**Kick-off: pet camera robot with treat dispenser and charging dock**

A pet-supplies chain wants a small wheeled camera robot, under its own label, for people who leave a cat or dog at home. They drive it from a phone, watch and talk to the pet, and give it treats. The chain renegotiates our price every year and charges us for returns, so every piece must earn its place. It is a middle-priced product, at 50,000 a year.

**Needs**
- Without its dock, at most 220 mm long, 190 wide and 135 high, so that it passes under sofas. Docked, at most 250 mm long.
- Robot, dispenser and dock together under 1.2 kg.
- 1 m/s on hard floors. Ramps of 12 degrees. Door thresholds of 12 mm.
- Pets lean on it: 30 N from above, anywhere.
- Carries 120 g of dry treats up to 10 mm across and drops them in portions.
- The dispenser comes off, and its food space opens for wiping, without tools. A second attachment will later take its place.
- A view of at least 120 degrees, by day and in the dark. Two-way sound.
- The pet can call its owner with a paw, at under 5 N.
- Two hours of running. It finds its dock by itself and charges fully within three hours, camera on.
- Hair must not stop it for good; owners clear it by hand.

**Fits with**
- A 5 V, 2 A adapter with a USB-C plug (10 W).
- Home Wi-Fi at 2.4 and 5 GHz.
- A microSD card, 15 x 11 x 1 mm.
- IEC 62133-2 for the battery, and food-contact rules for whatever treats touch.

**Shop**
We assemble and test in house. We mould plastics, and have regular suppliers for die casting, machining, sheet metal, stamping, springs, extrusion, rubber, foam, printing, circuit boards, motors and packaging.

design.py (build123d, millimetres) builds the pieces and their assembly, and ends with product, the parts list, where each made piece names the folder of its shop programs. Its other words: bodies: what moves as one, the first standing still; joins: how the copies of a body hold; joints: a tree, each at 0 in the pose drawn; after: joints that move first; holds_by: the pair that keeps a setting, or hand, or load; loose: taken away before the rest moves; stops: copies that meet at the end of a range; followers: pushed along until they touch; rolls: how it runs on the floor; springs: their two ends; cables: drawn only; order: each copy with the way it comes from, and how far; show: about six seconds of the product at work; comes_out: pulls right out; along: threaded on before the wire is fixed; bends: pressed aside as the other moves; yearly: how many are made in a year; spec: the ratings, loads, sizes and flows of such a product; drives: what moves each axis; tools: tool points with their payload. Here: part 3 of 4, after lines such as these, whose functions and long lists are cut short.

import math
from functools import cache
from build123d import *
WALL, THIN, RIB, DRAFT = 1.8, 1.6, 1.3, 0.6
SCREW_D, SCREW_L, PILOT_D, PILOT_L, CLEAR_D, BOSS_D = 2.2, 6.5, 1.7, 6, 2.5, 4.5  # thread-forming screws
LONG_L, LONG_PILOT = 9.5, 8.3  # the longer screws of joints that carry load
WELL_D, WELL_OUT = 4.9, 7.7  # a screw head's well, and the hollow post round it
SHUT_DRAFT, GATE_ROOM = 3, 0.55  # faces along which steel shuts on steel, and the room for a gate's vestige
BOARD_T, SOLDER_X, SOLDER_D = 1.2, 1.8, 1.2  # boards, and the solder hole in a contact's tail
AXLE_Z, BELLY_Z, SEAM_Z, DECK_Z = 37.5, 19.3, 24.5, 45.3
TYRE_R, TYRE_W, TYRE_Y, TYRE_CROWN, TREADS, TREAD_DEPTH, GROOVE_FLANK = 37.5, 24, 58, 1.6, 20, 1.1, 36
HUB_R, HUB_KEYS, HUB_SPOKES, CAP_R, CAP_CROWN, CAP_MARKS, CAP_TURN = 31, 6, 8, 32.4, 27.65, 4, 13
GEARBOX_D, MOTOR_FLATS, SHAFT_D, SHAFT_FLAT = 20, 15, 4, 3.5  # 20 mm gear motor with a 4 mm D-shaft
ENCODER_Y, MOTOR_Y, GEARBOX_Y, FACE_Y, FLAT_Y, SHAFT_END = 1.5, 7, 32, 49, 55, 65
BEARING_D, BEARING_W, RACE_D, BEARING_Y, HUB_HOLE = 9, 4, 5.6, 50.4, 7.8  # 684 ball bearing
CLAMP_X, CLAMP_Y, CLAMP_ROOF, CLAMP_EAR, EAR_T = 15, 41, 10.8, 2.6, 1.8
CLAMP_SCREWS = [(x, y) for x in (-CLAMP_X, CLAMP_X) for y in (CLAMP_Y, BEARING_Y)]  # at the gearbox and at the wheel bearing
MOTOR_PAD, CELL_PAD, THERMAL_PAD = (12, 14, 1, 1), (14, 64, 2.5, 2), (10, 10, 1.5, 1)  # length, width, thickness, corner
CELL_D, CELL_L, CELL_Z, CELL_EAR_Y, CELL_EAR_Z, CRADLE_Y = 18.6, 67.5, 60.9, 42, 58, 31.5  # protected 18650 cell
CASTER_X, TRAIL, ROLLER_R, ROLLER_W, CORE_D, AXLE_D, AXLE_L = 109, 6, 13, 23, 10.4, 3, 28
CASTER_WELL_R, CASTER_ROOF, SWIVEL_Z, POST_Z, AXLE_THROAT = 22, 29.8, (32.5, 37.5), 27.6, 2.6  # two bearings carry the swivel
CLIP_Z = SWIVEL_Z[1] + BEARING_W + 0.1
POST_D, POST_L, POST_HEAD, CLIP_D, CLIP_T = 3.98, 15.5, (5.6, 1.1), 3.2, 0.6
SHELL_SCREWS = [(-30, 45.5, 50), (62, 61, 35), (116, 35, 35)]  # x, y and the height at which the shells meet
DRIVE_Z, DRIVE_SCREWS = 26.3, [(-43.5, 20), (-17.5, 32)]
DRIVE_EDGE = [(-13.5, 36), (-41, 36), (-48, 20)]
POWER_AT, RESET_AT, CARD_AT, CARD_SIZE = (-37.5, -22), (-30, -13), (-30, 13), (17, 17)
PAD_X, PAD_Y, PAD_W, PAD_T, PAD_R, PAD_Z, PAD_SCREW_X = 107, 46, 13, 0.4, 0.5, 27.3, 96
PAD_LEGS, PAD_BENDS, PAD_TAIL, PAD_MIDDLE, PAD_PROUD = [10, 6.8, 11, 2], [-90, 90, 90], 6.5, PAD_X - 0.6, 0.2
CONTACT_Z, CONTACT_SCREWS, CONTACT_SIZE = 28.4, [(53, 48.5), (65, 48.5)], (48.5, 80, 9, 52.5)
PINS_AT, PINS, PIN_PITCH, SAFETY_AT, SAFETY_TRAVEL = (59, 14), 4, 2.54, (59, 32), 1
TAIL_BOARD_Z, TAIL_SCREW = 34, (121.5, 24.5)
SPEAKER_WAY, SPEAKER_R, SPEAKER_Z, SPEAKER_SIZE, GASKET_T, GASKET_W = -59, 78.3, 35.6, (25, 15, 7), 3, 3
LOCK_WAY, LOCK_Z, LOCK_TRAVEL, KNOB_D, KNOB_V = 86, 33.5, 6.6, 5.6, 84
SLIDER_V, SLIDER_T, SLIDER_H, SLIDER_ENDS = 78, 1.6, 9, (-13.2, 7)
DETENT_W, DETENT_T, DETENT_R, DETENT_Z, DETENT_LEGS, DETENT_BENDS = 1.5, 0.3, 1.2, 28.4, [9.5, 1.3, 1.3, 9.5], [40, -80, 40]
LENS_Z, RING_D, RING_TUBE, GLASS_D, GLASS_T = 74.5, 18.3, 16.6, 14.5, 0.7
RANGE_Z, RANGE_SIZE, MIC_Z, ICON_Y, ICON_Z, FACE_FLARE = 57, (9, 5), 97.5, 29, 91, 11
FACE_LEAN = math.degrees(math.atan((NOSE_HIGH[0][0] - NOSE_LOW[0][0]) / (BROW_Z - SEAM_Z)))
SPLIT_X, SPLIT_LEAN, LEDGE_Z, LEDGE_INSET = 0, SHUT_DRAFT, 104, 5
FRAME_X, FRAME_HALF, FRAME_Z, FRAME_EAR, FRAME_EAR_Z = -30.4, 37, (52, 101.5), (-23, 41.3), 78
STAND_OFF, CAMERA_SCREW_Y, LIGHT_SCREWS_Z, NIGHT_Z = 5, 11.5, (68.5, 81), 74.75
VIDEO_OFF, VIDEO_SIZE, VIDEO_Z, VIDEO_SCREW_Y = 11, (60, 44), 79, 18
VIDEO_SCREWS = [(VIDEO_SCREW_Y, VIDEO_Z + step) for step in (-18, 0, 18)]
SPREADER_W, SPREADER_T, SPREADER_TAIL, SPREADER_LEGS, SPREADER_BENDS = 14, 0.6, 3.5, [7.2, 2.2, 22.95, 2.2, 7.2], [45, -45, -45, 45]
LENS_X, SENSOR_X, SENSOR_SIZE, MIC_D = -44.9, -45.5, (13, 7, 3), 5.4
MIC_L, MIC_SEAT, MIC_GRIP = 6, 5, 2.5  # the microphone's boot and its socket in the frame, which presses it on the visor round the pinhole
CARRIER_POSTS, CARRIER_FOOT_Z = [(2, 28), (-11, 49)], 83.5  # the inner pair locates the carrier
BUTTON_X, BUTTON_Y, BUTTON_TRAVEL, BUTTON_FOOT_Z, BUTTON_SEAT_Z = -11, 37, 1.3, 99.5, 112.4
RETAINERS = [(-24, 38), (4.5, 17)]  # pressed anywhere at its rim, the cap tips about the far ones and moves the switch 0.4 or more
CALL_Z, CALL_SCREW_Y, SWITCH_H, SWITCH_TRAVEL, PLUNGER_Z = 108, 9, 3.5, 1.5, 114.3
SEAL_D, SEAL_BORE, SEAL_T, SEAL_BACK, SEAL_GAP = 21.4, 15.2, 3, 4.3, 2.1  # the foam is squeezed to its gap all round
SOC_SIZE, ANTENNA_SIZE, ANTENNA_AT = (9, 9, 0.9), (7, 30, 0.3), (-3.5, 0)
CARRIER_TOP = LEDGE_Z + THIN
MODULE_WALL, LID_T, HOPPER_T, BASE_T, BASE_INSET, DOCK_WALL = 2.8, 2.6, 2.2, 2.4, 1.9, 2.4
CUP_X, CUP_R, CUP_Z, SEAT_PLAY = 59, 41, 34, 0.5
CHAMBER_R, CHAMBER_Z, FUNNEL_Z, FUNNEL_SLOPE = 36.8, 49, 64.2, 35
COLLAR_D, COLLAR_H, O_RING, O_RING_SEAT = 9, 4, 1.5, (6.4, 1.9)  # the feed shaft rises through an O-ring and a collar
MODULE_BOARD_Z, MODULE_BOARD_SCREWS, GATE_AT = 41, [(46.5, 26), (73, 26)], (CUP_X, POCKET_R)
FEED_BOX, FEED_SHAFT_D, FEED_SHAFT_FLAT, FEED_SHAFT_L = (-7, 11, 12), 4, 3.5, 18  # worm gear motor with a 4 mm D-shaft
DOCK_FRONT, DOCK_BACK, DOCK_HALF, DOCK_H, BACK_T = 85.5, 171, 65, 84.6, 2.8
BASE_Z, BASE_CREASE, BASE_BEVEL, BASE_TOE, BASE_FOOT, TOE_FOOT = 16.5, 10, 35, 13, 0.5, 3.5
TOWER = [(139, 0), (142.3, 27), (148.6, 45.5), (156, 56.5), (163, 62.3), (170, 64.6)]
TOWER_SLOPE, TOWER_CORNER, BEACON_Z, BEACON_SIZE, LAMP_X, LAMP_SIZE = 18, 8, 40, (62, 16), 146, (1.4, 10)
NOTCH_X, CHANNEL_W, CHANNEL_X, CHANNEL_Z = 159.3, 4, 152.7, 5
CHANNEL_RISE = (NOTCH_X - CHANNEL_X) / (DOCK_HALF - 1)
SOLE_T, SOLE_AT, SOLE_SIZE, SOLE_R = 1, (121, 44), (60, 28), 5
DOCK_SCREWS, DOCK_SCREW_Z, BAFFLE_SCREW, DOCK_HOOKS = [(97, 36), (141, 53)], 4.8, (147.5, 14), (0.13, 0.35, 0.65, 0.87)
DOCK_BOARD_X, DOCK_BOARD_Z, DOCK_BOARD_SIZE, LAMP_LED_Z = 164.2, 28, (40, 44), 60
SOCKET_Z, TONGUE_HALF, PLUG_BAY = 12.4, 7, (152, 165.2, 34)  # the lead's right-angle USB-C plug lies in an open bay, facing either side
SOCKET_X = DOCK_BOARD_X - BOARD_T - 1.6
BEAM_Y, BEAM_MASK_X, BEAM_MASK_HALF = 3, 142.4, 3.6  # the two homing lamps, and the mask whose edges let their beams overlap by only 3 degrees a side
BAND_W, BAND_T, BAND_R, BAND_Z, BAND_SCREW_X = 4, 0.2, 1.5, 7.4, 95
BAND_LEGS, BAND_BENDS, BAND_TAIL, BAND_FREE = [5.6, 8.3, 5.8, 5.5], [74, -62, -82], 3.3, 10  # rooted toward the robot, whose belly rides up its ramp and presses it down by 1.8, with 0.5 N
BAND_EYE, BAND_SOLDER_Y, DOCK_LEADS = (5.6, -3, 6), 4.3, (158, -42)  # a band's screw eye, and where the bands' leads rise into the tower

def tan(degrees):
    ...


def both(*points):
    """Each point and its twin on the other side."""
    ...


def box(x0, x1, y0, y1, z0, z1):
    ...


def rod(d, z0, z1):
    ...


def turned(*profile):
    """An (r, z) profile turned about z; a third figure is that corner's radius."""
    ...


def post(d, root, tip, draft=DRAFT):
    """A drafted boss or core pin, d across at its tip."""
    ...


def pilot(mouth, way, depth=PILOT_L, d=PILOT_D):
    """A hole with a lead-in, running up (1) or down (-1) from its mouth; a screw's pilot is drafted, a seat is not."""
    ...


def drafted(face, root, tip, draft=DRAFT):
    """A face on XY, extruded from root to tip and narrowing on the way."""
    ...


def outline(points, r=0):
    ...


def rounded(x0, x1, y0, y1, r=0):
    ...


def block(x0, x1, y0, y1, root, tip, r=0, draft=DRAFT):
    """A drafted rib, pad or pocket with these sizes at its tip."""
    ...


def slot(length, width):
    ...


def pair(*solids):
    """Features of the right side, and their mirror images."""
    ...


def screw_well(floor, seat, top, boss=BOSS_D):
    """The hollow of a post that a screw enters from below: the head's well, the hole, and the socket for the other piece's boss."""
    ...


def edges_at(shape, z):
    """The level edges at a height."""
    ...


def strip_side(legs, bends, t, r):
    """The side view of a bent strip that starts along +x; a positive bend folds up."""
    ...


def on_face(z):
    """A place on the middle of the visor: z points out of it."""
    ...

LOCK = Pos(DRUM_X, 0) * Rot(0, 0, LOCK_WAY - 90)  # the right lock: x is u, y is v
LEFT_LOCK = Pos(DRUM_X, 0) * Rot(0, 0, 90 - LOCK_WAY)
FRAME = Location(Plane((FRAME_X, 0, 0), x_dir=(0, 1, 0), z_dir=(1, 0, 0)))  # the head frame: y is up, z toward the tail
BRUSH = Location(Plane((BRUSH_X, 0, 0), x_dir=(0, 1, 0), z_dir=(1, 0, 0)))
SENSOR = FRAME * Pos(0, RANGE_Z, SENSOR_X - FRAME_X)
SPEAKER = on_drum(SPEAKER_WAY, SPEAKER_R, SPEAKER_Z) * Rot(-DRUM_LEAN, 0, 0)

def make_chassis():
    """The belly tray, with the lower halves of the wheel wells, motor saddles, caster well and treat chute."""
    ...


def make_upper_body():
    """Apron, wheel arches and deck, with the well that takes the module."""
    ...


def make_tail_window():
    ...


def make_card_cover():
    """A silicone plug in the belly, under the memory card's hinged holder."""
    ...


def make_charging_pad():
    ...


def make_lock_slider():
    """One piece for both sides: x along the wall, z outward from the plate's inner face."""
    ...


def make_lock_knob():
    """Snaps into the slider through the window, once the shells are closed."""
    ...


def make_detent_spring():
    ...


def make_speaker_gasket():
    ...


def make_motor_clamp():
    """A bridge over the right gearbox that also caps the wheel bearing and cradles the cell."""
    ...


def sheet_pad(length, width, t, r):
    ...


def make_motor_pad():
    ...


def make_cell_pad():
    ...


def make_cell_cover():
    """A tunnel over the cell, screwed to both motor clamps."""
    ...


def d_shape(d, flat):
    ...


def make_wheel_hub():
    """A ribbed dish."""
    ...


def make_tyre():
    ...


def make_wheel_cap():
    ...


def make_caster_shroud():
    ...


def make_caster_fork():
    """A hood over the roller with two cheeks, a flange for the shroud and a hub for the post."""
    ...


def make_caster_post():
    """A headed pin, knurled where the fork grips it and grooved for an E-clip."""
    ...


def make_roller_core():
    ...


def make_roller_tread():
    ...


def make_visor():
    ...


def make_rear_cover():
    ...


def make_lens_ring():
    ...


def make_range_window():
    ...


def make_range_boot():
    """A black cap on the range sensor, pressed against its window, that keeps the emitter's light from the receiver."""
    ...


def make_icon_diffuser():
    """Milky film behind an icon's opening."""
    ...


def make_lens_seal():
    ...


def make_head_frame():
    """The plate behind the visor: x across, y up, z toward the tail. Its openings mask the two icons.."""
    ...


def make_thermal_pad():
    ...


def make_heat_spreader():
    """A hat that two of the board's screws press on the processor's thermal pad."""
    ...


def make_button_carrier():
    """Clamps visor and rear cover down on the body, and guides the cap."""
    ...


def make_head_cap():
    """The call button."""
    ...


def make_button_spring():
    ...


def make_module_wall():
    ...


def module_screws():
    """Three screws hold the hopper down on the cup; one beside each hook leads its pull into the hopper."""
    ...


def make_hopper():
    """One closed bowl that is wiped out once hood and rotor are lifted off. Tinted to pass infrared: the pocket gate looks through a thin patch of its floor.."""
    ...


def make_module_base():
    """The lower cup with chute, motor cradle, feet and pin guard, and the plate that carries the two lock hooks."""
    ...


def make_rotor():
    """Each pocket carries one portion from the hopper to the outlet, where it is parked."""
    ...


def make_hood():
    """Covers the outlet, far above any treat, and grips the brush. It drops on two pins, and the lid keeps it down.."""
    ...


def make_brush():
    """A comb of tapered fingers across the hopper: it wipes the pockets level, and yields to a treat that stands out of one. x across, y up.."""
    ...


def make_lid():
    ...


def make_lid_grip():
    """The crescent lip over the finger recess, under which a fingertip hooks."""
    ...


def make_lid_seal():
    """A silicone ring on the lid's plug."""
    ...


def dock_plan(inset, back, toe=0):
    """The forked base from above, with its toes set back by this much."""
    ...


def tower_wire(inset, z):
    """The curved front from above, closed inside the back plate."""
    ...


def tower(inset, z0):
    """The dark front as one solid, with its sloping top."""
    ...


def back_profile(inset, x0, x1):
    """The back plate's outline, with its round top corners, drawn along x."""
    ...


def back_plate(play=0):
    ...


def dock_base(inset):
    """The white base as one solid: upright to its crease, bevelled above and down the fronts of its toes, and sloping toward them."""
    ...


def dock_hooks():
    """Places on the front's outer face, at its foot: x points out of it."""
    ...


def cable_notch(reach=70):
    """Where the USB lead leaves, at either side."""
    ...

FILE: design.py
def make_dock_body():
    """Base and back plate."""
    with BuildPart() as plinth:
        add(Solid.make_loft([tower_wire(-0.4, BASE_CREASE - 1), tower_wire(-0.2, BASE_Z)], ruled=True))
        add(box(TOWER[3][0] - 2, DOCK_BACK - 1.5, -70, 70, 0, BASE_Z - 0.01), mode=Mode.INTERSECT)
    with BuildPart() as room:
        add(dock_base(DOCK_WALL))
        fillet(room.faces().filter_by(lambda f: f.normal_at().Z > 0.9).edges().filter_by(lambda e: abs(e.center().Y) > 1 or e.geom_type != GeomType.LINE or e.center().X > CHANNEL_X), DOCK_WALL / 2)
        add([*(Pos(x, y) * post(BOSS_D, BASE_Z, DOCK_SCREW_Z) for x, y in both(*DOCK_SCREWS)), *(Pos(x, y) * post(BOSS_D, BASE_Z, BASE_Z - 7) for x, y in both(BAFFLE_SCREW))], mode=Mode.SUBTRACT)
    with BuildPart() as root:  # the back plate's root, inside the front
        add([back_plate() & box(0, DOCK_BACK - 2, -60, 60, BASE_Z - 1, BASE_Z + 3), box(DOCK_BACK - 6, DOCK_BACK - 2, -60, 60, BASE_Z - 1, BASE_Z)])
        fillet(edges_at(root.part, BASE_Z).sort_by(Axis.X)[-1], DOCK_WALL / 2)
    with BuildPart() as part:
        add(back_plate())
        add(back_profile(0, DOCK_BACK - 8, DOCK_BACK + 2), mode=Mode.INTERSECT)
        add([dock_base(0), plinth.solid(), root.solid()])
        with Locations(*both((PAD_X, PAD_Y))):  # guides of the charging bands
            add(block(-5, 5, -3.6, 3.6, BASE_TOE, BELLY_Z - 0.8, 1, 22))
        add(room.part, mode=Mode.SUBTRACT)
        add([*(Pos(x, y) * block(-8.6, 7, -BAND_W / 2 - 0.3, BAND_W / 2 + 0.3, BASE_CREASE, BELLY_Z) for x, y in both((PAD_X, PAD_Y))), cable_notch(),
             *(Pos(x, y) * pilot(DOCK_SCREW_Z, 1, 7) for x, y in both(*DOCK_SCREWS)), *(Pos(x, y) * pilot(BASE_Z, -1) for x, y in both(BAFFLE_SCREW)),
             *(at * box(-2.4, 0.15, -4.2, 4.2, -3, 1) for at in dock_hooks()), Pos(SOCKET_X, 0) * block(-3.8, 3.8, -TONGUE_HALF - 1.5, TONGUE_HALF + 1.5, BASE_Z + 1, BASE_Z - 3, 1),
             Pos(*DOCK_LEADS) * rod(9, BASE_Z - 3, BASE_Z + 1)], mode=Mode.SUBTRACT)
    return part.part


def cable_channel(grow):
    """The V-shaped channel for the USB lead, and the bay for its plug."""
    half, (front, back, wide) = CHANNEL_W / 2 + grow, PLUG_BAY
    arm = Pos(CHANNEL_X, 0) * Rot(0, 0, -math.degrees(math.atan(CHANNEL_RISE))) * block(-half, half, wide - 4, DOCK_HALF + 5, SOLE_T, CHANNEL_Z + grow, draft=SHUT_DRAFT)
    return [*pair(arm), block(front - grow, back + grow, -wide - grow, wide + grow, SOLE_T, SOCKET_Z + grow, 1.5 + grow)]


def make_dock_bottom():
    """Its inside is."""
    top = SOLE_T + DOCK_WALL
    plan = dock_plan(DOCK_WALL + 0.25, DOCK_BACK - DOCK_WALL - 1.85, GATE_ROOM - 0.25)
    with BuildPart() as part:
        add(cable_channel(1.4))
        add(drafted(plan, SOLE_T, BASE_Z, 1), mode=Mode.INTERSECT)
        add([drafted(plan, SOLE_T, top, 1), *(Pos(x, y) * post(WELL_OUT, SOLE_T + 1, DOCK_SCREW_Z + 1) for x, y in both(*DOCK_SCREWS)), *(Pos(x, y) * post(BOSS_D, top, BAND_Z) for x, y in both((BAND_SCREW_X, PAD_Y)))])
        add([*cable_channel(0), *(Pos(x, y) * s for x, y in both(*DOCK_SCREWS) for s in screw_well(SOLE_T, DOCK_SCREW_Z - THIN, DOCK_SCREW_Z)),
             *(Pos(x, y) * pilot(BAND_Z, -1, BAND_Z) for x, y in both((BAND_SCREW_X, PAD_Y))),
             Pos(SOCKET_X, 0) * block(-2.2, 3.2, -TONGUE_HALF - 0.4, TONGUE_HALF + 0.4, BASE_Z, SOCKET_Z - 1, 0.5)], mode=Mode.SUBTRACT)
        with Locations(*both(*((CHANNEL_X + CHANNEL_RISE * y + side * (CHANNEL_W / 2 + 0.2), y) for y in (41, 57) for side in (-1, 1)))):  # nibs that grip the lead
            add(post(1.4, CHANNEL_Z + 0.5, SOLE_T + 0.3))
    return part.part


def lamp_top():
    return DOCK_H - 0.6 - (DOCK_BACK - BACK_T - LAMP_X) * tan(TOWER_SLOPE)


def beacon_window(reach=2, deep=0.3):
    """The shallow, polished patch that the homing beams pass."""
    with BuildPart() as part:
        add(Location(Plane.YZ) * Pos(0, BEACON_Z) * drafted(slot(*BEACON_SIZE), TOWER[0][0] - reach, TOWER[2][0], 0))
        add(tower(deep, BASE_Z), mode=Mode.SUBTRACT)
    return part.solid()

def make_dock_front():
    with BuildPart() as room:
        add(tower(DOCK_WALL, BASE_Z - 1))
        fillet(room.faces().filter_by(lambda f: f.normal_at().Z > 0.9)[0].edges().sort_by(SortBy.LENGTH)[-1], DOCK_WALL / 2)
        add(back_profile(DOCK_WALL + 0.5, DOCK_FRONT, DOCK_BACK + 3), mode=Mode.INTERSECT)
        add(block(DOCK_BOARD_X - 4, DOCK_BOARD_X + 2, 12, 12 + RIB, DOCK_H, DOCK_BOARD_Z + DOCK_BOARD_SIZE[1] + 0.1), mode=Mode.SUBTRACT)  # keeps the board down
    hook = Solid.extrude(Face(Wire.make_polygon([(x, -4, z) for x, z in [(-1.6, 0.5), (-0.3, 0.5), (0.02, 0), (0.06, -DOCK_WALL), (0.6, -DOCK_WALL), (0.6, -DOCK_WALL - 0.5), (-0.4, -4.4), (-1.5, -4.4)]])), (0, 8, 0))
    with BuildPart() as part:
        add(tower(0, BASE_Z))
        fillet(part.faces().filter_by(lambda f: f.normal_at().Z > 0.9)[0].edges().sort_by(SortBy.LENGTH)[-1], 1.2)
        add(back_profile(0.5, DOCK_FRONT, DOCK_BACK + 3), mode=Mode.INTERSECT)
        add([room.solid(), back_plate(0.1), beacon_window(), Pos(LAMP_X, 0) * box(-LAMP_SIZE[0] / 2 - 0.05, LAMP_SIZE[0] / 2 + 0.05, -LAMP_SIZE[1] / 2 - 0.05, LAMP_SIZE[1] / 2 + 0.05, 70, DOCK_H)], mode=Mode.SUBTRACT)
        add([at * hook for at in dock_hooks()])
    return part.part


def make_light_pipe():
    """Leads the charging light from the board to the top."""
    t, wide = LAMP_SIZE
    low, reach = LAMP_LED_Z - 1 - lamp_top(), DOCK_BOARD_X - BOARD_T - 2 - LAMP_X
    slope = t / 2 * tan(TOWER_SLOPE)
    with BuildPart() as part:
        with BuildSketch(Plane.XZ):
            Polygon((-t / 2, -slope), (-t / 2 - 0.18, low + 1.8), (t / 2 + 0.18, low), (reach, low), (reach, low + 2), (t / 2 + 0.18, low + 2), (t / 2, slope), align=None)
        extrude(amount=wide, both=True)
        add(block(-5, reach + 1, -wide / 2, wide / 2, low, 0.5), mode=Mode.INTERSECT)
    return part.part


def make_dock_baffle():
    """Parts the two homing beams with a fin and a mask, and holds the board upright."""
    half, board_z, top, back = DOCK_BOARD_SIZE[0] / 2, DOCK_BOARD_Z - BASE_Z, BEACON_Z + 8 - BASE_Z, DOCK_BOARD_X - 7.6
    with BuildPart() as part:
        with BuildSketch():
            add([rounded(TOWER[1][0] + 2.4, DOCK_BOARD_X + 2.4, -half - 2.4, half + 2.4, 2), rounded(BEAM_MASK_X - 0.5, back, -BEAM_MASK_HALF - 1, BEAM_MASK_HALF + 1, 0.5)])
            add(rounded(DOCK_BOARD_X - 7, DOCK_BACK, -TONGUE_HALF - 1.5, TONGUE_HALF + 1.5, 1), mode=Mode.SUBTRACT)
        extrude(amount=THIN)
        add([block(BEAM_MASK_X, BEAM_MASK_X + 1.1, -BEAM_MASK_HALF, BEAM_MASK_HALF, THIN, top), block(BEAM_MASK_X + 0.5, back, -0.55, 0.55, THIN, top),
             *pair(block(back - 7, back, 10, 11.1, THIN, top), block(DOCK_BOARD_X - BOARD_T - 1.6, DOCK_BOARD_X + 1.6, half - 1.5, half + 1.6, THIN, board_z + 14))])
        add([block(DOCK_BOARD_X - BOARD_T - 0.08, DOCK_BOARD_X + 0.08, -half - 0.15, half + 0.15, board_z + 15, board_z), *(Pos(x, y) * rod(CLEAR_D, -1, 3) for x, y in both(BAFFLE_SCREW))], mode=Mode.SUBTRACT)
    return part.part


def make_charging_band():
    with BuildPart() as part:
        extrude(Pos(0, -BAND_W / 2) * strip_side(BAND_LEGS, BAND_BENDS, BAND_T, BAND_R), BAND_W, dir=(0, 1, 0))
        add(drafted(rounded(0, *BAND_EYE, 0.8), 0, BAND_T, 0))
        add([Pos(BAND_TAIL, 0) * rod(CLEAR_D, -1, 1), Pos(SOLDER_X, BAND_SOLDER_Y) * rod(SOLDER_D, -1, 1)], mode=Mode.SUBTRACT)
    return part.part


def make_dock_pad():
    return sheet_pad(*SOLE_SIZE, SOLE_T, SOLE_R)


# ================================================================ circuit boards: outline and screw holes of each
def oblong(x0, x1, y0, y1):
    return [(x0, y0), (x1, y0), (x1, y1), (x0, y1)]


DOCK_EDGE = [(TONGUE_HALF, SOCKET_Z - DOCK_BOARD_Z), (TONGUE_HALF, 0), (DOCK_BOARD_SIZE[0] / 2, 0), (DOCK_BOARD_SIZE[0] / 2, DOCK_BOARD_SIZE[1])]
BOARDS = {
    "drive": ([*DRIVE_EDGE, *((x, -y) for x, y in DRIVE_EDGE[::-1])], both(*DRIVE_SCREWS)),
    "video": (oblong(-VIDEO_SIZE[0] / 2, VIDEO_SIZE[0] / 2, -VIDEO_SIZE[1] / 2, VIDEO_SIZE[1] / 2), [(s * x, z - VIDEO_Z) for x, z in VIDEO_SCREWS for s in (-1, 1)]),
    "light": (oblong(-6.3, 6.3, LIGHT_SCREWS_Z[0] - 3.5 - ICON_Z, 8), [(0, z - ICON_Z) for z in LIGHT_SCREWS_Z]),
    "call": (oblong(-12.5, 6, -12.5, 12.5), both((0, CALL_SCREW_Y))),
    "tail": ([(118, -28), (125, -28), (131, -14), (131, 14), (125, 28), (118, 28)], both(TAIL_SCREW)),
    "contact": (oblong(*CONTACT_SIZE), CONTACT_SCREWS),
    "module": ([(47.5, 9), (77, 9), (77, 30), (68, 35), (50, 35), (42.5, 30), (42.5, 14)], MODULE_BOARD_SCREWS),
    "dock": ([*DOCK_EDGE, *((-x, y) for x, y in DOCK_EDGE[::-1])], []),
}
BOARD_HOLE = 2.4


def bare_board(name):
    edge, holes = BOARDS[name]
    with BuildPart() as part:
        with BuildSketch():
            add(outline(edge))
            if holes:
                with Locations(*holes):
                    Circle(BOARD_HOLE / 2, mode=Mode.SUBTRACT)
        extrude(amount=BOARD_T, dir=(0, 0, 1))
    return part.part


def make_drive_board():
    return bare_board("drive")


def make_video_board():
    return bare_board("video")


def make_light_board():
    return bare_board("light")


def make_call_board():
    return bare_board("call")


def make_tail_board():
    return bare_board("tail")


def make_contact_board():
    return bare_board("contact")


def make_module_board():
    return bare_board("module")


def make_dock_board():
    return bare_board("dock")


# ================================================================ bought parts
def make_screw(length=SCREW_L, head=4.2):
    """A pan-head thread-forming screw; with a wider head it has a collar."""
    r = SCREW_D / 2
    collar = [(head / 2, 0), (head / 2, 0.6), (2.1, 0.6)] if head > 4.2 else [(2.1, 0)]
    with BuildPart() as part:
        add(turned((0, -length), (0.2, -length), (r, 1.76 - length), (r, 0), *collar, (2.1, 1.06), (1.4, 1.83), (0, 1.83)))
        with BuildSketch(Plane.XY.offset(1.83)):
            Rectangle(2.2, 0.5)
            Rectangle(0.5, 2.2)
        extrude(amount=-1, mode=Mode.SUBTRACT)
    return part.part


def make_wheel_screw():
    with BuildPart() as part:
        add(turned((0, -6), (0.75, -6), (1, -5.76), (1, 0), (2, 0), (2, 0.72), (1.2, 1.6), (0, 1.6)))
    return part.part


def make_tube(bore, d, length):
    with BuildPart() as part:
        add(turned((bore / 2, 0), (d / 2, 0), (d / 2, length), (bore / 2, length)))
    return part.part


def make_gear_motor():
    """Encoder, 130-size motor and spur gearbox; z is the axle, from the robot's middle."""
    with BuildPart() as part:
        add(rod(GEARBOX_D, MOTOR_Y, GEARBOX_Y))
        add(box(-MOTOR_FLATS / 2, MOTOR_FLATS / 2, -15, 15, 0, GEARBOX_Y), mode=Mode.INTERSECT)
        add([rod(GEARBOX_D, GEARBOX_Y, FACE_Y), rod(GEARBOX_D - 1, MOTOR_Y - 1.4, MOTOR_Y), rod(12, ENCODER_Y, MOTOR_Y), box(-13, -8, -5, 5, MOTOR_Y - 4.5, MOTOR_Y - 1)])
        add(rod(SHAFT_D + 0.04, FACE_Y - 8, FACE_Y), mode=Mode.SUBTRACT)
    return part.part


def make_motor_shaft():
    with BuildPart() as part:
        add([rod(SHAFT_D, FACE_Y - 7.9, FLAT_Y), rod(RACE_D, FACE_Y + 0.1, BEARING_Y), drafted(d_shape(SHAFT_D, SHAFT_FLAT), FLAT_Y, SHAFT_END, 0)])
        add(rod(2, SHAFT_END - 6, SHAFT_END), mode=Mode.SUBTRACT)
    return part.part


def make_feed_motor():
    """A worm gearbox with its motor and encoder toward the tail; z = 0 on its top face."""
    front, back, wide = FEED_BOX
    with BuildPart() as part:
        add(Solid.make_cylinder(wide / 2 - 0.1, 22, Plane((back, 0, -wide / 2), z_dir=(1, 0, 0))))
        add(box(0, 50, -5, 5, -wide, 0), mode=Mode.INTERSECT)
        add(box(front, back, -wide / 2, wide / 2, -wide, 0))
        add(rod(FEED_SHAFT_D + 0.04, -6, 0), mode=Mode.SUBTRACT)
    return part.part


def make_feed_shaft():
    flat = HOPPER_T + COLLAR_H + 0.9
    with BuildPart() as part:
        add([rod(FEED_SHAFT_D, -5.9, flat), drafted(d_shape(FEED_SHAFT_D, FEED_SHAFT_FLAT), flat, FEED_SHAFT_L, 0)])
    return part.part


def make_o_ring():
    with BuildPart() as part:
        Torus((FEED_SHAFT_D + O_RING) / 2, O_RING / 2)
    return part.part


def make_clip():
    with BuildPart() as part:
        add(make_tube(CLIP_D, 7, CLIP_T))
        add(drafted(outline([(0, -1.35), (1.2, -1.35), (4, -1.8), (4, 1.8), (1.2, 1.35), (0, 1.35)]), -1, 1, 0), mode=Mode.SUBTRACT)
    return part.part


def make_axle_pin():
    with BuildPart() as part:
        add(rod(AXLE_D, 0, AXLE_L))
        chamfer(part.edges().filter_by(GeomType.CIRCLE), 0.3)
    return part.part


def make_cell():
    with BuildPart() as part:
        add(rod(CELL_D, -CELL_L / 2, CELL_L / 2))
        fillet(part.edges().filter_by(GeomType.CIRCLE), 0.8)
    return part.part


def make_speaker():
    w, h, deep = SPEAKER_SIZE
    with BuildPart() as part:
        add(drafted(rounded(-w / 2, w / 2, -h / 2, h / 2, 2), -deep, 0, 0))
        add(drafted(slot(w - 7, h - 6), -0.8, 0, 0), mode=Mode.SUBTRACT)
    return part.part


def make_camera():
    """A sensor board with an M12 x 0.5 lens in its holder; z = 0 on the board's front, the lens toward -z."""
    front = LENS_X - FRAME_X - STAND_OFF
    with BuildPart() as part:
        add([box(-14.5, 14.5, -9, 9, 0, 1), box(-7, 7, -7, 7, -4, 0), box(-6, 6, -9, -5.5, 1, 2.2),
             turned((0, -4), (7, -4), (7, -10), (6, -10), (6, -13), (7, -13), (7, front + 3.5), (5.2, front + 2.6), (5.2, front), (3.5, front), (2.4, front - 0.3), (0, front - 0.5))])
        with Locations((-CAMERA_SCREW_Y, 0), (CAMERA_SCREW_Y, 0)):
            add(rod(BOARD_HOLE, -1, 2), mode=Mode.SUBTRACT)
    return part.part


def make_slab(w, h, t):
    with BuildPart() as part:
        add(box(-w / 2, w / 2, -h / 2, h / 2, 0, t))
    return part.part


def make_disc(d, t):
    with BuildPart() as part:
        add(rod(d, 0, t))
    return part.part


def make_switch():
    """The case of a long-travel push switch."""
    with BuildPart() as part:
        add(box(-3, 3, -3, 3, 0, SWITCH_H))
        add(rod(3.1, 0.6, SWITCH_H), mode=Mode.SUBTRACT)
    return part.part


def make_spring_pins():
    """A row of spring pins as they sit pressed on their pads; z = 0 under the board."""
    with BuildPart() as part:
        add(box(-PINS * PIN_PITCH / 2, PINS * PIN_PITCH / 2, -1.3, 1.3, -7, 0))
        with GridLocations(PIN_PITCH, 0, PINS, 1):
            add([rod(1.6, -9.5, -7), rod(1, CONTACT_Z + BOARD_T - MODULE_BOARD_Z, -9.5)])
    return part.part


# ================================================================ where things stand
RIGHT, LEFT = (Location(Plane((0, 0, AXLE_Z), x_dir=(1, 0, 0), z_dir=(0, side, 0))) for side in (1, -1))
SIDES = (LEFT, RIGHT)
SLIDERS = [at * Location(Plane((0, side * SLIDER_V, LOCK_Z), x_dir=(1, 0, 0), z_dir=(0, side, 0))) for at, side in ((LEFT_LOCK, -1), (LOCK, 1))]
LOCK_AXES = [Vector(1, 0).rotate(Axis.Z, side * (LOCK_WAY - 90)) for side in (-1, 1)]
CASTER = Pos(CASTER_X, 0)
ROLLER = Pos(CASTER_X + TRAIL, 0, ROLLER_R) * Rot(90, 0, 0)
FEED = Pos(CUP_X, 0, CHAMBER_Z)
VIDEO = FRAME * Pos(0, VIDEO_Z, VIDEO_OFF)
CAMERA = FRAME * Pos(0, LENS_Z, STAND_OFF)
LIGHTS = [FRAME * Pos(y, ICON_Z, STAND_OFF + BOARD_T) * Rot(0, 180, 0) for y in (-ICON_Y, ICON_Y)]
CALL, SAFETY = Pos(BUTTON_X, 0, CALL_Z), Pos(*SAFETY_AT, CONTACT_Z + BOARD_T)
DOCK_BOARD = Location(Plane((DOCK_BOARD_X, 0, DOCK_BOARD_Z), x_dir=(0, -1, 0), z_dir=(-1, 0, 0)))
UP = Rot(180, 0, 0)  # a screw that is driven from below

# each group of screws: where they stand, and the way from which they come
SCREWS = {
    "pads": [Pos(x, y, PAD_Z + PAD_T) for x, y in both((PAD_SCREW_X, PAD_Y))],
    "drive board": [Pos(x, y, DRIVE_Z + BOARD_T) for x, y in both(*DRIVE_SCREWS)],
    "cell cover": [Pos(x, y, CELL_EAR_Z + EAR_T) for x, y in both((0, CELL_EAR_Y))],
    "contact board": [Pos(x, y, CONTACT_Z + BOARD_T) for x, y in CONTACT_SCREWS],
    "tail board": [Pos(x, y, TAIL_BOARD_Z + BOARD_T) for x, y in both(TAIL_SCREW)],
    "camera": [CAMERA * Pos(x, 0, 1) for x in (-CAMERA_SCREW_Y, CAMERA_SCREW_Y)],
    "lights": [FRAME * Pos(x, z, STAND_OFF + BOARD_T) for x in (-ICON_Y, ICON_Y) for z in LIGHT_SCREWS_Z],
    "video board": [VIDEO * Pos(x, y, BOARD_T + SPREADER_T * (y == 0)) for x, y in BOARDS["video"][1]],
    "frame": [Pos(x, y, FRAME_EAR_Z + EAR_T) for x, y in both(FRAME_EAR)],
    "call board": [CALL * Pos(x, y, BOARD_T) for x, y in BOARDS["call"][1]],
    "module board": [Pos(x, y, MODULE_BOARD_Z + BOARD_T) for x, y in MODULE_BOARD_SCREWS],
    "bands": [Pos(x, y, BAND_Z + BAND_T) for x, y in both((BAND_SCREW_X, PAD_Y))],
    "baffle": [Pos(x, y, BASE_Z + THIN) for x, y in both(BAFFLE_SCREW)],
    "dock": [Pos(x, y, DOCK_SCREW_Z - THIN) * UP for x, y in both(*DOCK_SCREWS)],
}
LONG_SCREWS = {
    "clamps": [Pos(x, y, AXLE_Z + CLAMP_EAR) for x, y in both(*CLAMP_SCREWS)],
    "carrier": [Pos(x, y, CARRIER_FOOT_Z - WALL) * UP for x, y in both(*CARRIER_POSTS)],
    "shells": [Pos(x, y, z - WALL) * UP for x, y, z in both(*SHELL_SCREWS)],
    "module": [Pos(x, y, z - WALL) * UP for x, y, z in module_screws()],
}


def screws(*groups):
    """The copies' names of these groups of screws."""
    return [f"{kind}-{k}" for kind, table in (("Screw", SCREWS), ("Long screw", LONG_SCREWS))
            for k, name in enumerate((name for name, places in table.items() for _ in places), 1) if name in groups]


# the plugs of each board, in the board's own x and y
PLUGS = {
    "drive": {"left motor": (-17.5, -20), "right motor": (-17.5, 20), "cell": (-17.5, -6), "charge": (-17.5, 4), "head": (-44, 0),
              "tail": (-35, 31.5), "module": (-26.3, 31.5), "speaker": (-27, -32)},
    "video": {"harness": (0, -18.4), "camera": (0, 17.6), "left light": (-26.2, -6), "right light": (26.2, -6), "range": (-26.2, 3), "microphone": (26.2, 3),
              "call": (26.2, 11), "antenna": (-25, 12)},
    "light": {"lead": (0, 4.3)}, "call": {"lead": (-8.8, 0)}, "tail": {"lead": (121.8, 17)}, "contact": {"lead": (74, 48.6)},
    "module": {"motor": (73, 14)}, "dock": {"bands": (14.5, 30)},
}

if __name__ == "__main__":
    screw, long_screw, collar_screw, wheel_screw = make_screw(), make_screw(LONG_L), make_screw(head=6.6), make_wheel_screw()
    motor, shaft, clamp, motor_pad = make_gear_motor(), make_motor_shaft(), make_motor_clamp(), make_motor_pad()
    outer_ring, inner_ring = make_tube(RACE_D + 0.1, BEARING_D, BEARING_W), make_tube(SHAFT_D, RACE_D, BEARING_W)
    hub, tyre, wheel_cap = make_wheel_hub(), make_tyre(), make_wheel_cap()
    pad, slider, knob, detent = make_charging_pad(), make_lock_slider(), make_lock_knob(), make_detent_spring()
    light_board, diffuser = make_light_board(), make_icon_diffuser()
    switch, spring, band, sole = make_switch(), make_button_spring(), make_charging_band(), make_dock_pad()
    bearings = [*(side * Pos(0, 0, BEARING_Y) for side in SIDES), *(CASTER * Pos(0, 0, z) for z in SWIVEL_Z)]
    detent_start = -detent.bounding_box().size.X / 2
    assembly = Compound(children=[
        Pos() * make_chassis(),  # Chassis-1
        Pos() * make_upper_body(),  # Upper body-1
        Pos() * make_tail_window(),  # Tail window-1
        Pos(*CARD_AT, BELLY_Z) * make_card_cover(),  # Card cover-1
        *[Pos(x - PAD_TAIL, y, PAD_Z) * pad for x, y in both((PAD_SCREW_X, PAD_Y))],  # Charging pad
        *[at * slider for at in SLIDERS],  # Lock slider
        *[at * Pos(-LOCK_TRAVEL / 2, 0) * knob for at in SLIDERS],  # Lock knob
        *[at * Pos(detent_start, side * (SLIDER_V + SLIDER_T / 2), DETENT_Z) * detent for at, side in ((LEFT_LOCK, -1), (LOCK, 1))],  # Detent spring
        SPEAKER * make_speaker(),  # Speaker-1
        SPEAKER * make_speaker_gasket(),  # Speaker gasket-1
        *[side * motor for side in SIDES],  # Gear motor
        *[side * shaft for side in SIDES],  # Motor shaft
        *[at * outer_ring for at in bearings],  # Bearing outer ring
        *[at * inner_ring for at in bearings],  # Bearing inner ring
        *[Pos(0, 0, AXLE_Z) * Rot(0, 0, turn) * clamp for turn in (180, 0)],  # Motor clamp
        *[Pos(x, y, AXLE_Z + CLAMP_ROOF - MOTOR_PAD[2]) * motor_pad for x, y in both((0, CLAMP_Y))],  # Motor pad
        *[side * Pos(0, 0, TYRE_Y) * hub for side in SIDES],  # Wheel hub
        *[side * Pos(0, 0, TYRE_Y + TYRE_W / 2) * tyre for side in SIDES],  # Tyre
        *[side * Pos(0, 0, TYRE_Y) * Rot(0, 0, CAP_TURN - 45) * wheel_cap for side in SIDES],  # Wheel cap
        *[side * Pos(0, 0, SHAFT_END + 2) * wheel_screw for side in SIDES],  # Wheel screw
        Pos(0, 0, AXLE_Z + CLAMP_ROOF + WALL) * make_cell_pad(),  # Cell pad-1
        Pos(0, 0, CELL_Z) * Rot(90, 0, 0) * make_cell(),  # Cell-1
        Pos(0, 0, CELL_EAR_Z) * make_cell_cover(),  # Cell cover-1
        Pos(0, 0, DRIVE_Z) * make_drive_board(),  # Drive board-1
        Pos(0, 0, CONTACT_Z) * make_contact_board(),  # Contact board-1
        SAFETY * switch,  # Safety switch-1
        SAFETY * Pos(0, 0, 0.8) * make_disc(3, CUP_Z - CONTACT_Z - BOARD_T - 0.8),  # Safety switch plunger-1
        Pos(0, 0, TAIL_BOARD_Z) * make_tail_board(),  # Tail board-1
        CASTER * make_caster_fork(),  # Caster fork-1
        CASTER * make_caster_shroud(),  # Caster shroud-1
        CASTER * Pos(0, 0, POST_Z) * make_caster_post(),  # Caster post-1
        CASTER * Pos(0, 0, CLIP_Z + 0.02) * make_clip(),  # Caster clip-1
        ROLLER * make_roller_core(),  # Roller core-1
        ROLLER * make_roller_tread(),  # Roller tread-1
        ROLLER * Pos(0, 0, -AXLE_L / 2) * make_axle_pin(),  # Roller axle-1
        Pos() * make_visor(),  # Visor-1
        Pos() * make_rear_cover(),  # Rear cover-1
        on_face(LENS_Z) * make_lens_ring(),  # Lens ring-1
        on_face(LENS_Z) * Pos(0, 0, 0.4 - GLASS_T) * make_disc(GLASS_D, GLASS_T),  # Lens window-1
        on_face(LENS_Z) * Pos(0, 0, -SEAL_BACK) * make_lens_seal(),  # Lens seal-1
        on_face(RANGE_Z) * make_range_window(),  # Range window-1
        FRAME * make_head_frame(),  # Head frame-1
        CAMERA * make_camera(),  # Camera-1
        SENSOR * make_slab(*SENSOR_SIZE),  # Range sensor-1
        SENSOR * make_range_boot(),  # Range boot-1
        *[FRAME * Pos(x, ICON_Z) * diffuser for x in (-ICON_Y, ICON_Y)],  # Icon diffuser
        FRAME * Pos(0, MIC_Z, -MIC_SEAT - MIC_L) * make_disc(MIC_D, MIC_L),  # Microphone-1
        *[at * light_board for at in LIGHTS],  # Light board
        VIDEO * make_video_board(),  # Video board-1
        VIDEO * Pos(0, 0, BOARD_T) * make_slab(*SOC_SIZE),  # Video processor-1
        VIDEO * Pos(0, 0, BOARD_T + SOC_SIZE[2]) * make_thermal_pad(),  # Thermal pad-1
        VIDEO * Pos(-VIDEO_SCREW_Y - SPREADER_TAIL, 0, BOARD_T) * make_heat_spreader(),  # Heat spreader-1
        Pos() * make_button_carrier(),  # Button carrier-1
        Pos(*ANTENNA_AT, LEDGE_Z - ANTENNA_SIZE[2]) * make_slab(*ANTENNA_SIZE),  # Antenna-1
        CALL * make_call_board(),  # Call board-1
        CALL * Pos(0, 0, BOARD_T) * switch,  # Call switch-1
        CALL * Pos(0, 0, BOARD_T + 2.1) * make_disc(3, PLUNGER_Z - CALL_Z - BOARD_T - 2.1),  # Call switch plunger-1
        *[Pos(x, y, CARRIER_TOP) * spring for x, y in both((BUTTON_X, BUTTON_Y))],  # Button spring
        Pos() * make_head_cap(),  # Head cap-1
        *[Pos(x, y, LEDGE_Z) * UP * collar_screw for x, y in both(*RETAINERS)],  # Collar screw
        Pos() * make_module_wall(),  # Module wall-1
        Pos() * make_hopper(),  # Hopper-1
        Pos() * make_module_base(),  # Module base-1
        FEED * make_feed_motor(),  # Feed motor-1
        FEED * make_feed_shaft(),  # Feed shaft-1
        FEED * Pos(0, 0, O_RING_SEAT[1] / 2) * make_o_ring(),  # Shaft seal-1
        FEED * Pos(0, 0, HOPPER_T) * make_rotor(),  # Rotor-1
        Pos() * make_hood(),  # Hood-1
        BRUSH * make_brush(),  # Brush-1
        Pos(0, 0, MODULE_BOARD_Z) * make_module_board(),  # Module board-1
        Pos(*PINS_AT, MODULE_BOARD_Z) * make_spring_pins(),  # Spring pins-1
        Pos() * make_lid(),  # Lid-1
        Pos() * make_lid_grip(),  # Lid grip-1
        Pos() * make_lid_seal(),  # Lid seal-1
        Pos() * make_dock_body(),  # Dock body-1
        Pos() * make_dock_bottom(),  # Dock bottom-1
        Pos() * make_dock_front(),  # Dock front-1
        Pos(0, 0, BASE_Z) * make_dock_baffle(),  # Dock baffle-1
        DOCK_BOARD * make_dock_board(),  # Dock board-1
        Pos(LAMP_X, 0, lamp_top()) * make_light_pipe(),  # Light pipe-1
        *[Pos(x - BAND_TAIL, y, BAND_Z) * band for x, y in both((BAND_SCREW_X, PAD_Y))],  # Charging band
        *[Pos(x, y) * sole for x, y in both(SOLE_AT)],  # Dock pad
        *[at * screw for places in SCREWS.values() for at in places],  # Screw
        *[at * long_screw for places in LONG_SCREWS.values() for at in places],  # Long screw
    ])


def made(name, material, finish, **more):
    return {name: {"folder": name.lower().replace(" ", "_"), "material": material, "finish": finish, **more}}


def put(copies, way, travel, **more):
    return {"put": [copies] if isinstance(copies, str) else copies, "from": list(way), "travel": travel, **more}


def group(name, first, *steps):
    return {"group": name, "steps": [{"put": [first] if isinstance(first, str) else first}, *steps]}


def twins(name):
    return [f"{name}-1", f"{name}-2"]


def lead(body, d, colour, *corners):
    """A cable along these corners, each of them rounded."""
    way = [Vector(p.position if isinstance(p, Location) else p) for p in corners]
    legs = [end - start for start, end in zip(way, way[1:])]
    through = [(way[0], legs[0])]
    for k, (corner, before, after) in enumerate(zip(way[1:], legs, legs[1:])):
        room = min(before.length * (0.95 if k == 0 else 0.48), after.length * (0.95 if k == len(legs) - 2 else 0.48))
        reach = min(room, max(5 * d * tan(before.get_angle(after) / 2), 1.5))
        through += [(corner - before.normalized() * reach, before), (corner + after.normalized() * reach, after)]
    return {"d": d, "finish": f"{colour} rubber", "through": [[body, list(p), list(heading.normalized())] for p, heading in [*through, (way[-1], legs[-1])]]}


def leads(body, d, *corners):
    """A plugged lead: its live and its return strand side by side."""
    way = [Vector(p.position if isinstance(p, Location) else p) for p in corners]
    return [lead(body, d, colour, *(p + Vector(0.35, 0.35, 0.2) * d * side for p in way)) for side, colour in ((1, "red"), (-1, "black"))]


def drive_plug(name, rise):
    """Out of one of the drive board's plugs, and straight up."""
    return [(*PLUGS["drive"][name], DRIVE_Z + BOARD_T + z) for z in (4, rise)]


def under_motor(name, rise, y):
    """From a plug down behind the drive board, and back along the floor under a motor."""
    return [*drive_plug(name, rise), (DROP_X, y, DRIVE_Z + BOARD_T + rise), (DROP_X, y, RUN_Z), (CLAMP_X, y, RUN_Z)]


def video_plug(name):
    """Into one of the plugs at the video board's sides."""
    x, y = PLUGS["video"][name]
    return [VIDEO * Pos(x + math.copysign(out, x), y, BOARD_T + 1.5) for out in (8.5, 2)]


ABOVE, BELOW, AHEAD, BEHIND = (0, 0, 1), (0, 0, -1), (-1, 0, 0), (1, 0, 0)
OUT = {1: (0, -1, 0), 2: (0, 1, 0)}
FACING = tuple(Vector(-1, 0, tan(FACE_LEAN)).normalized())
WHITE, BLACK, GLOSS = "white plastic", "black plastic", "#08080a plastic"
GEAR_MOTOR = "brushed gear motor 20 mm 3.7 V 4 W, 25:1 spur gearbox, 400 rpm, with Hall encoder"
FEED_MOTOR = "worm gear motor N20 3.7 V 0.6 W, 15 rpm, with Hall encoder"
SWITCH = f"detector switch 6 x 6 with sprung plunger, makes at 0.3 of {SWITCH_TRAVEL} travel, 12 V 50 mA"
MODULE_COPIES = ["Module wall-1", "Hopper-1", "Module base-1", "Feed motor-1", "Shaft seal-1", "Hood-1", "Brush-1", "Module board-1", "Spring pins-1", "Lid-1", "Lid grip-1", "Lid seal-1",
                 *screws("module", "module board")]
COLLAR_SCREWS = [f"Collar screw-{k + 1}" for k in range(2 * len(RETAINERS))]
DOCK_COPIES = ["Dock body-1", "Dock bottom-1", "Dock front-1", "Dock baffle-1", "Dock board-1", "Light pipe-1", *twins("Charging band"), *twins("Dock pad"), *screws("bands", "baffle", "dock")]
WHEELS = {1: "left wheel", 2: "right wheel"}
LOCKS = {1: "left lock", 2: "right lock"}
UNDOCK = 220

DROP_X, RUN_Z, OVER_Z = -10, 22.6, 102.5  # where leads drop behind the drive board, run on the floor, and cross over the video board

CABLES = [
    *(strand for side, name in ((-1, "left motor"), (1, "right motor")) for strand in (
        leads("body", 1.3, (-13, side * 4.2, 40), (-27, side * 4.2, 40), (-27, side * 18, 46), *drive_plug(name, 18)[::-1]))),
    *(lead("body", 1.4, colour, (-9.2, -27 + side * 1.7, 60), (-14.5, -27 + side * 1.7, 58), (-15, -25 + side * 1.7, 51 + side * 2),
           *((x, y + side * 4, z) for x, y, z in drive_plug("cell", 22 + side * 2)[::-1])) for side, colour in ((-1, "red"), (1, "black"))),
    *(lead("body", 1.1, colour, *under_motor("charge", rise, side * 15), (30, side * 19, RUN_Z), (72, side * 21, RUN_Z), *((PAD_SCREW_X - PAD_TAIL + SOLDER_X, side * PAD_Y, z) for z in (RUN_Z - 0.6, PAD_Z)))
      for side, rise, colour in ((-1, 17, "black"), (1, 13, "red"))),
    *leads("body", 0.9, *under_motor("speaker", 11, -28), (66, -40, RUN_Z), SPEAKER * Pos(0, -4, -16), SPEAKER * Pos(0, -4, -SPEAKER_SIZE[2])),
    *leads("body", 0.9, *under_motor("tail", 13, 25), (45, 24, RUN_Z), (86, 31, RUN_Z), (94, 31, RUN_Z), (104, 24, 36.7), (110, 17, 36.7), (119.5, 17, 36.7)),
    *leads("body", 0.9, *under_motor("module", 10.5, 28), (45, 27, RUN_Z), (74, 28, RUN_Z), (74, 60, RUN_Z), (74, 60, 31.1), (74, 51, 31.1)),
    *leads("body", 1, *drive_plug("head", 12), (-42, -27, 40), (-32, -27, 44), (-35, 24, 45), (-25, 14, 49), (-16.7, 4, 49.5),  # slack to plug it with the shells apart
           VIDEO * Pos(4, -21, 2.7)),
    lead("body", 0.3, "orange", CAMERA * Pos(0, -5.5, 1.6), CAMERA * Pos(0, OVER_Z - LENS_Z, 1.6), VIDEO * Pos(0, OVER_Z - VIDEO_Z, 2.2), VIDEO * Pos(0, 20.5, 2.2)),
    *(strand for side, name in ((-1, "left light"), (1, "right light")) for strand in (
        leads("body", 0.7, (-22.7, side * ICON_Y, 97.5), (-22.7, side * ICON_Y, OVER_Z), (-18, side * 35, OVER_Z), *video_plug(name)))),
    *leads("body", 0.7, (SENSOR_X + SENSOR_SIZE[2], 0, RANGE_Z), (-24, 0, RANGE_Z - 1), (-21, -34, RANGE_Z - 2), (-13.5, -36, 68), *video_plug("range")),
    *leads("body", 0.7, (FRAME_X - MIC_SEAT, 0, MIC_Z), (-27, 0, MIC_Z), (-26.5, 12, 89), (-21.5, 21, 87.5), (-21.5, 35, 87.5), *video_plug("microphone")),
    *leads("body", 0.7, (-22, 0, 110.7), (-26.3, 0, 110.7), (-26.3, 4, OVER_Z), (-14.5, 20, OVER_Z), (-14.5, 33, 96), *video_plug("call")),
    lead("body", 0.8, "black", (ANTENNA_AT[0], -13, LEDGE_Z - 0.5), (2, -18, 95), (0, 12, 90), (-7, 12, 88), (-7, -25, 91), VIDEO * Pos(*PLUGS["video"]["antenna"], 2.5)),
    *leads("module", 0.9, (75, 14, MODULE_BOARD_Z + 2.7), (90, 12, 44), (90, 5, 43)),
    *(lead("dock", 1.1, colour, *((BAND_SCREW_X - BAND_TAIL + SOLDER_X, side * PAD_Y + BAND_SOLDER_Y, z) for z in (BAND_Z, 4.4)), *across,
           *((DOCK_LEADS[0], DOCK_LEADS[1] + side, z) for z in (9, DOCK_BOARD_Z + 30 + side)), DOCK_BOARD * Pos(18, 30 + side, 3.6))
      for side, colour, across in ((-1, "black", [(120, -42, 5)]), (1, "red", [(112, 50, 5), (140, 38, 8), (140, -40, 8)]))),
]

product = {
    "name": "Pet camera robot with treat dispenser and charging dock",
    "yearly": 50000,
    "pieces": {
        **made("Chassis", "PC-ABS", WHITE), **made("Upper body", "PC-ABS", WHITE), **made("Tail window", "PC", GLOSS), **made("Card cover", "silicone", "white rubber"),
        **made("Charging pad", "brass C260", "nickel"), **made("Lock slider", "acetal (POM)", WHITE), **made("Lock knob", "acetal (POM)", WHITE),
        **made("Detent spring", "stainless spring steel 301", "stainless steel", flexible=True),
        **made("Speaker gasket", "foam", "black foam"), **made("Motor clamp", "ABS", BLACK), **made("Motor pad", "rubber EPDM", "black rubber"),
        **made("Wheel hub", "ABS", BLACK), **made("Tyre", "TPE", "black rubber"), **made("Wheel cap", "ABS", WHITE),
        **made("Cell pad", "foam", "black foam"), **made("Cell cover", "PC-ABS V0", BLACK),
        **made("Caster fork", "acetal (POM)", WHITE), **made("Caster shroud", "acetal (POM)", WHITE), **made("Caster post", "cold-heading steel C10C", "zinc steel"),
        **made("Roller core", "PA6", BLACK), **made("Roller tread", "TPU", "black rubber"),
        **made("Visor", "PC", GLOSS), **made("Rear cover", "PC", GLOSS), **made("Lens ring", "PC", "#3a3a3e plastic"), **made("Lens seal", "foam", "black foam"),
        **made("Range window", "PC", "#8a8780 plastic"), **made("Range boot", "silicone", "black rubber"), **made("Head frame", "ABS", BLACK), **made("Icon diffuser", "PET", WHITE),
        **made("Heat spreader", "aluminium 5052-H32", "aluminium"), **made("Button carrier", "ABS", BLACK), **made("Head cap", "PC-ABS", WHITE),
        **made("Button spring", "stainless steel 304", "stainless steel"),
        **made("Module wall", "PC", "#1f2a36 plastic"), **made("Hopper", "copolyester", "dark grey plastic"), **made("Module base", "ABS", "dark grey plastic"),
        **made("Rotor", "acetal (POM)", WHITE), **made("Hood", "ABS", "dark grey plastic"), **made("Brush", "silicone", "white rubber"),
        **made("Lid", "ABS", WHITE), **made("Lid grip", "ABS", WHITE), **made("Lid seal", "silicone", "grey rubber"),
        **made("Dock body", "ABS", WHITE), **made("Dock bottom", "ABS", WHITE), **made("Dock front", "PC", GLOSS), **made("Dock baffle", "ABS", BLACK),
        **made("Light pipe", "acrylic", "clear"), **made("Charging band", "phosphor bronze", "nickel", flexible=True), **made("Dock pad", "rubber EPDM", "grey rubber"),
        **{k: v for name in BOARDS for k, v in made(f"{name.capitalize()} board", "FR4", "green plastic").items()},
        "Screw": {"bought": f"TAPPING {SCREW_D}x{SCREW_L}"}, "Long screw": {"bought": f"TAPPING {SCREW_D}x{LONG_L}"},
        "Collar screw": {"bought": f"collar-head thread-forming screw {SCREW_D} x {SCREW_L}", "material": "steel", "finish": "zinc steel", "grams": 0.4,
                         "threads": [{"male": True, "d": SCREW_D, "pitch": -1, "from": [0, 0, 0], "to": [0, 0, -SCREW_L]}]},
        "Wheel screw": {"bought": "ISO7045 M2x6"},
        "Bearing outer ring": {"bought": "BEARING 684"}, "Bearing inner ring": {"bought": "BEARING 684"},
        "Caster clip": {"bought": "DIN6799 3.2"}, "Roller axle": {"bought": f"ISO2338 {AXLE_D}x{AXLE_L}"},
        "Shaft seal": {"bought": f"ORING {FEED_SHAFT_D}x{O_RING}", "material": "silicone", "finish": "white rubber"},
        "Gear motor": {"bought": GEAR_MOTOR, "material": "steel", "finish": "zinc steel", "grams": 44},
        "Motor shaft": {"bought": GEAR_MOTOR, "material": "steel", "finish": "steel", "grams": 3,
                        "threads": [{"male": False, "d": 2, "pitch": 0.4, "from": [0, 0, SHAFT_END], "to": [0, 0, SHAFT_END - 6]}]},
        "Feed motor": {"bought": FEED_MOTOR, "material": "steel", "finish": "zinc steel", "grams": 18},
        "Feed shaft": {"bought": FEED_MOTOR, "material": "steel", "finish": "steel", "grams": 1},
        "Cell": {"bought": "lithium-ion cell 18650 3.6 V 3350 mAh with protection circuit, thermistor and lead", "material": "steel", "finish": "blue plastic", "grams": 50},
        "Speaker": {"bought": "speaker 25 x 15, 4 ohm 2 W", "material": "ABS", "finish": BLACK, "grams": 6},
        "Camera": {"bought": "camera module 5 MP 3.3 V 0.3 W, 135 degree M12 lens with dual-band filter for visible light and 850 nm", "material": "ABS", "finish": BLACK, "grams": 9},
        "Lens window": {"bought": f"coated glass disc {GLASS_D} x {GLASS_T}", "material": "glass", "finish": "clear", "grams": 0.3},
        "Range sensor": {"bought": "time-of-flight range sensor module 3.3 V 0.06 W", "material": "ABS", "finish": BLACK, "grams": 0.6},
        "Microphone": {"bought": "electret microphone 4 mm 3 V in a rubber boot", "material": "rubber", "finish": "black rubber", "grams": 0.4},
        "Video processor": {"bought": "video processor with stacked memory, QFN 9 x 9, 3.3 V 0.8 W", "material": "epoxy", "finish": BLACK, "grams": 0.3},
        "Thermal pad": {"bought": "self-adhesive thermal gap pad 10 x 10 x 1.5, 3 W/mK", "material": "rubber", "finish": "grey rubber", "grams": 0.4},
        "Antenna": {"bought": "adhesive flex antenna 2.4 and 5 GHz", "material": "PET", "finish": BLACK, "grams": 0.5},
        "Call switch": {"bought": SWITCH, "material": "PA6", "finish": BLACK, "grams": 0.3},
        "Call switch plunger": {"bought": SWITCH, "material": "PA6", "finish": BLACK, "grams": 0.05},
        "Safety switch": {"bought": SWITCH, "material": "PA6", "finish": BLACK, "grams": 0.3},
        "Safety switch plunger": {"bought": SWITCH, "material": "PA6", "finish": BLACK, "grams": 0.05},
        "Spring pins": {"bought": "pogo pin connector, 4 pins at 2.54, 12 V 2 A, pressed in 1 mm", "material": "brass", "finish": "brass", "grams": 0.8},
    },
    "bodies": {
        "body": [],
        **{name: [f"{piece}-{k}" for piece in ("Motor shaft", "Bearing inner ring", "Wheel hub", "Tyre", "Wheel cap", "Wheel screw")] for k, name in WHEELS.items()},
        "caster": ["Caster fork-1", "Caster shroud-1", "Caster post-1", "Caster clip-1", "Bearing inner ring-3", "Bearing inner ring-4", "Roller axle-1"],
        "roller": ["Roller core-1", "Roller tread-1"],
        "button": ["Head cap-1", *COLLAR_SCREWS],
        "call switch": ["Call switch plunger-1"],
        **{name: [f"Lock slider-{k}", f"Lock knob-{k}"] for k, name in LOCKS.items()},
        "module": MODULE_COPIES,
        "rotor": ["Rotor-1", "Feed shaft-1"],
        "safety switch": ["Safety switch plunger-1"],
        "dock": DOCK_COPIES,
    },
    "joins": [
        ["Tail window-1", "Upper body-1", "glue"], ["Card cover-1", "Chassis-1", "press"], ["Speaker gasket-1", "Speaker-1", "glue"],
        *([f"Motor pad-{k}", f"Motor clamp-{k}", "glue"] for k in WHEELS), *(["Cell pad-1", f"Motor clamp-{k}", "glue"] for k in WHEELS),
        *([f"Tyre-{k}", f"Wheel hub-{k}", "press"] for k in WHEELS), *([f"Wheel cap-{k}", f"Wheel hub-{k}", "snap"] for k in WHEELS),
        *([f"Wheel screw-{k}", f"Motor shaft-{k}", "glue"] for k in WHEELS),  # thread-locking adhesive
        *([f"Lock knob-{k}", f"Lock slider-{k}", "snap"] for k in LOCKS),
        *([f"Bearing outer ring-{k}", "Chassis-1", "press"] for k in (3, 4)), ["Caster post-1", "Caster fork-1", "press"], ["Roller axle-1", "Caster fork-1", "snap"],
        ["Caster shroud-1", "Caster fork-1", "weld"], ["Caster clip-1", "Caster post-1", "snap"], ["Roller tread-1", "Roller core-1", "overmould"],
        ["Lens ring-1", "Visor-1", "glue"], ["Lens window-1", "Lens ring-1", "glue"], ["Range window-1", "Visor-1", "glue"], ["Lens seal-1", "Head frame-1", "glue"],
        ["Range sensor-1", "Head frame-1", "glue"], ["Range boot-1", "Range sensor-1", "press"], *([name, "Head frame-1", "glue"] for name in twins("Icon diffuser")),
        ["Microphone-1", "Head frame-1", "press"], ["Video processor-1", "Video board-1", "solder"],
        ["Antenna-1", "Button carrier-1", "glue"], ["Thermal pad-1", "Video processor-1", "glue"],
        ["Call switch-1", "Call board-1", "solder"], ["Safety switch-1", "Contact board-1", "solder"], ["Spring pins-1", "Module board-1", "solder"], ["Brush-1", "Hood-1", "press"],
        ["Lid seal-1", "Lid-1", "press"], ["Lid grip-1", "Lid-1", "weld"],
        ["Lid-1", "Module wall-1", "snap"],
        ["Dock front-1", "Dock body-1", "snap"], ["Light pipe-1", "Dock front-1", "glue"], *([name, "Dock bottom-1", "glue"] for name in twins("Dock pad")),
    ],
    "joints": [
        *({"name": name, "type": "hinge", "on": "body", "moves": name, "at": [0, OUT[k][1] * (BEARING_Y + BEARING_W / 2), AXLE_Z], "axis": [0, 1, 0]} for k, name in WHEELS.items()),
        {"name": "undock", "type": "slide", "on": "body", "moves": "dock", "at": [CASTER_X, 0, BASE_CREASE], "axis": [1, 0, 0], "range": [0, UNDOCK], "loose": True},
        {"name": "caster swivel", "type": "hinge", "on": "body", "moves": "caster", "at": [CASTER_X, 0, SWIVEL_Z[0] + BEARING_W], "axis": [0, 0, 1]},
        {"name": "caster roller", "type": "hinge", "on": "caster", "moves": "roller", "at": [CASTER_X + TRAIL, 0, ROLLER_R], "axis": [0, 1, 0]},
        {"name": "call button", "type": "slide", "on": "body", "moves": "button", "at": [BUTTON_X, 0, LEDGE_Z], "axis": [0, 0, -1], "range": [0, BUTTON_TRAVEL]},
        {"name": "call switch", "type": "slide", "on": "body", "moves": "call switch", "at": [BUTTON_X, 0, PLUNGER_Z], "axis": [0, 0, -1], "range": [0, SWITCH_TRAVEL]},
        *({"name": name, "type": "slide", "on": "body", "moves": name, "at": list(SLIDERS[k - 1].position), "axis": list(LOCK_AXES[k - 1]), "range": [0, LOCK_TRAVEL],
           "holds_by": [f"Detent spring-{k}", f"Lock slider-{k}"]} for k, name in LOCKS.items()),
        {"name": "module", "type": "slide", "on": "body", "moves": "module", "at": [CUP_X, 0, DECK_Z], "axis": [0, 0, 1], "range": [0, 90], "comes_out": True, "holds_by": ["Module base-1", "Lock slider-1"],
         "after": {name: LOCK_TRAVEL for name in LOCKS.values()}},
        {"name": "safety switch", "type": "slide", "on": "body", "moves": "safety switch", "at": [*SAFETY_AT, CUP_Z], "axis": [0, 0, 1], "range": [0, SAFETY_TRAVEL]},
        {"name": "treat rotor", "type": "hinge", "on": "module", "moves": "rotor", "at": [CUP_X, 0, CHAMBER_Z], "axis": [0, 0, -1]},
    ],
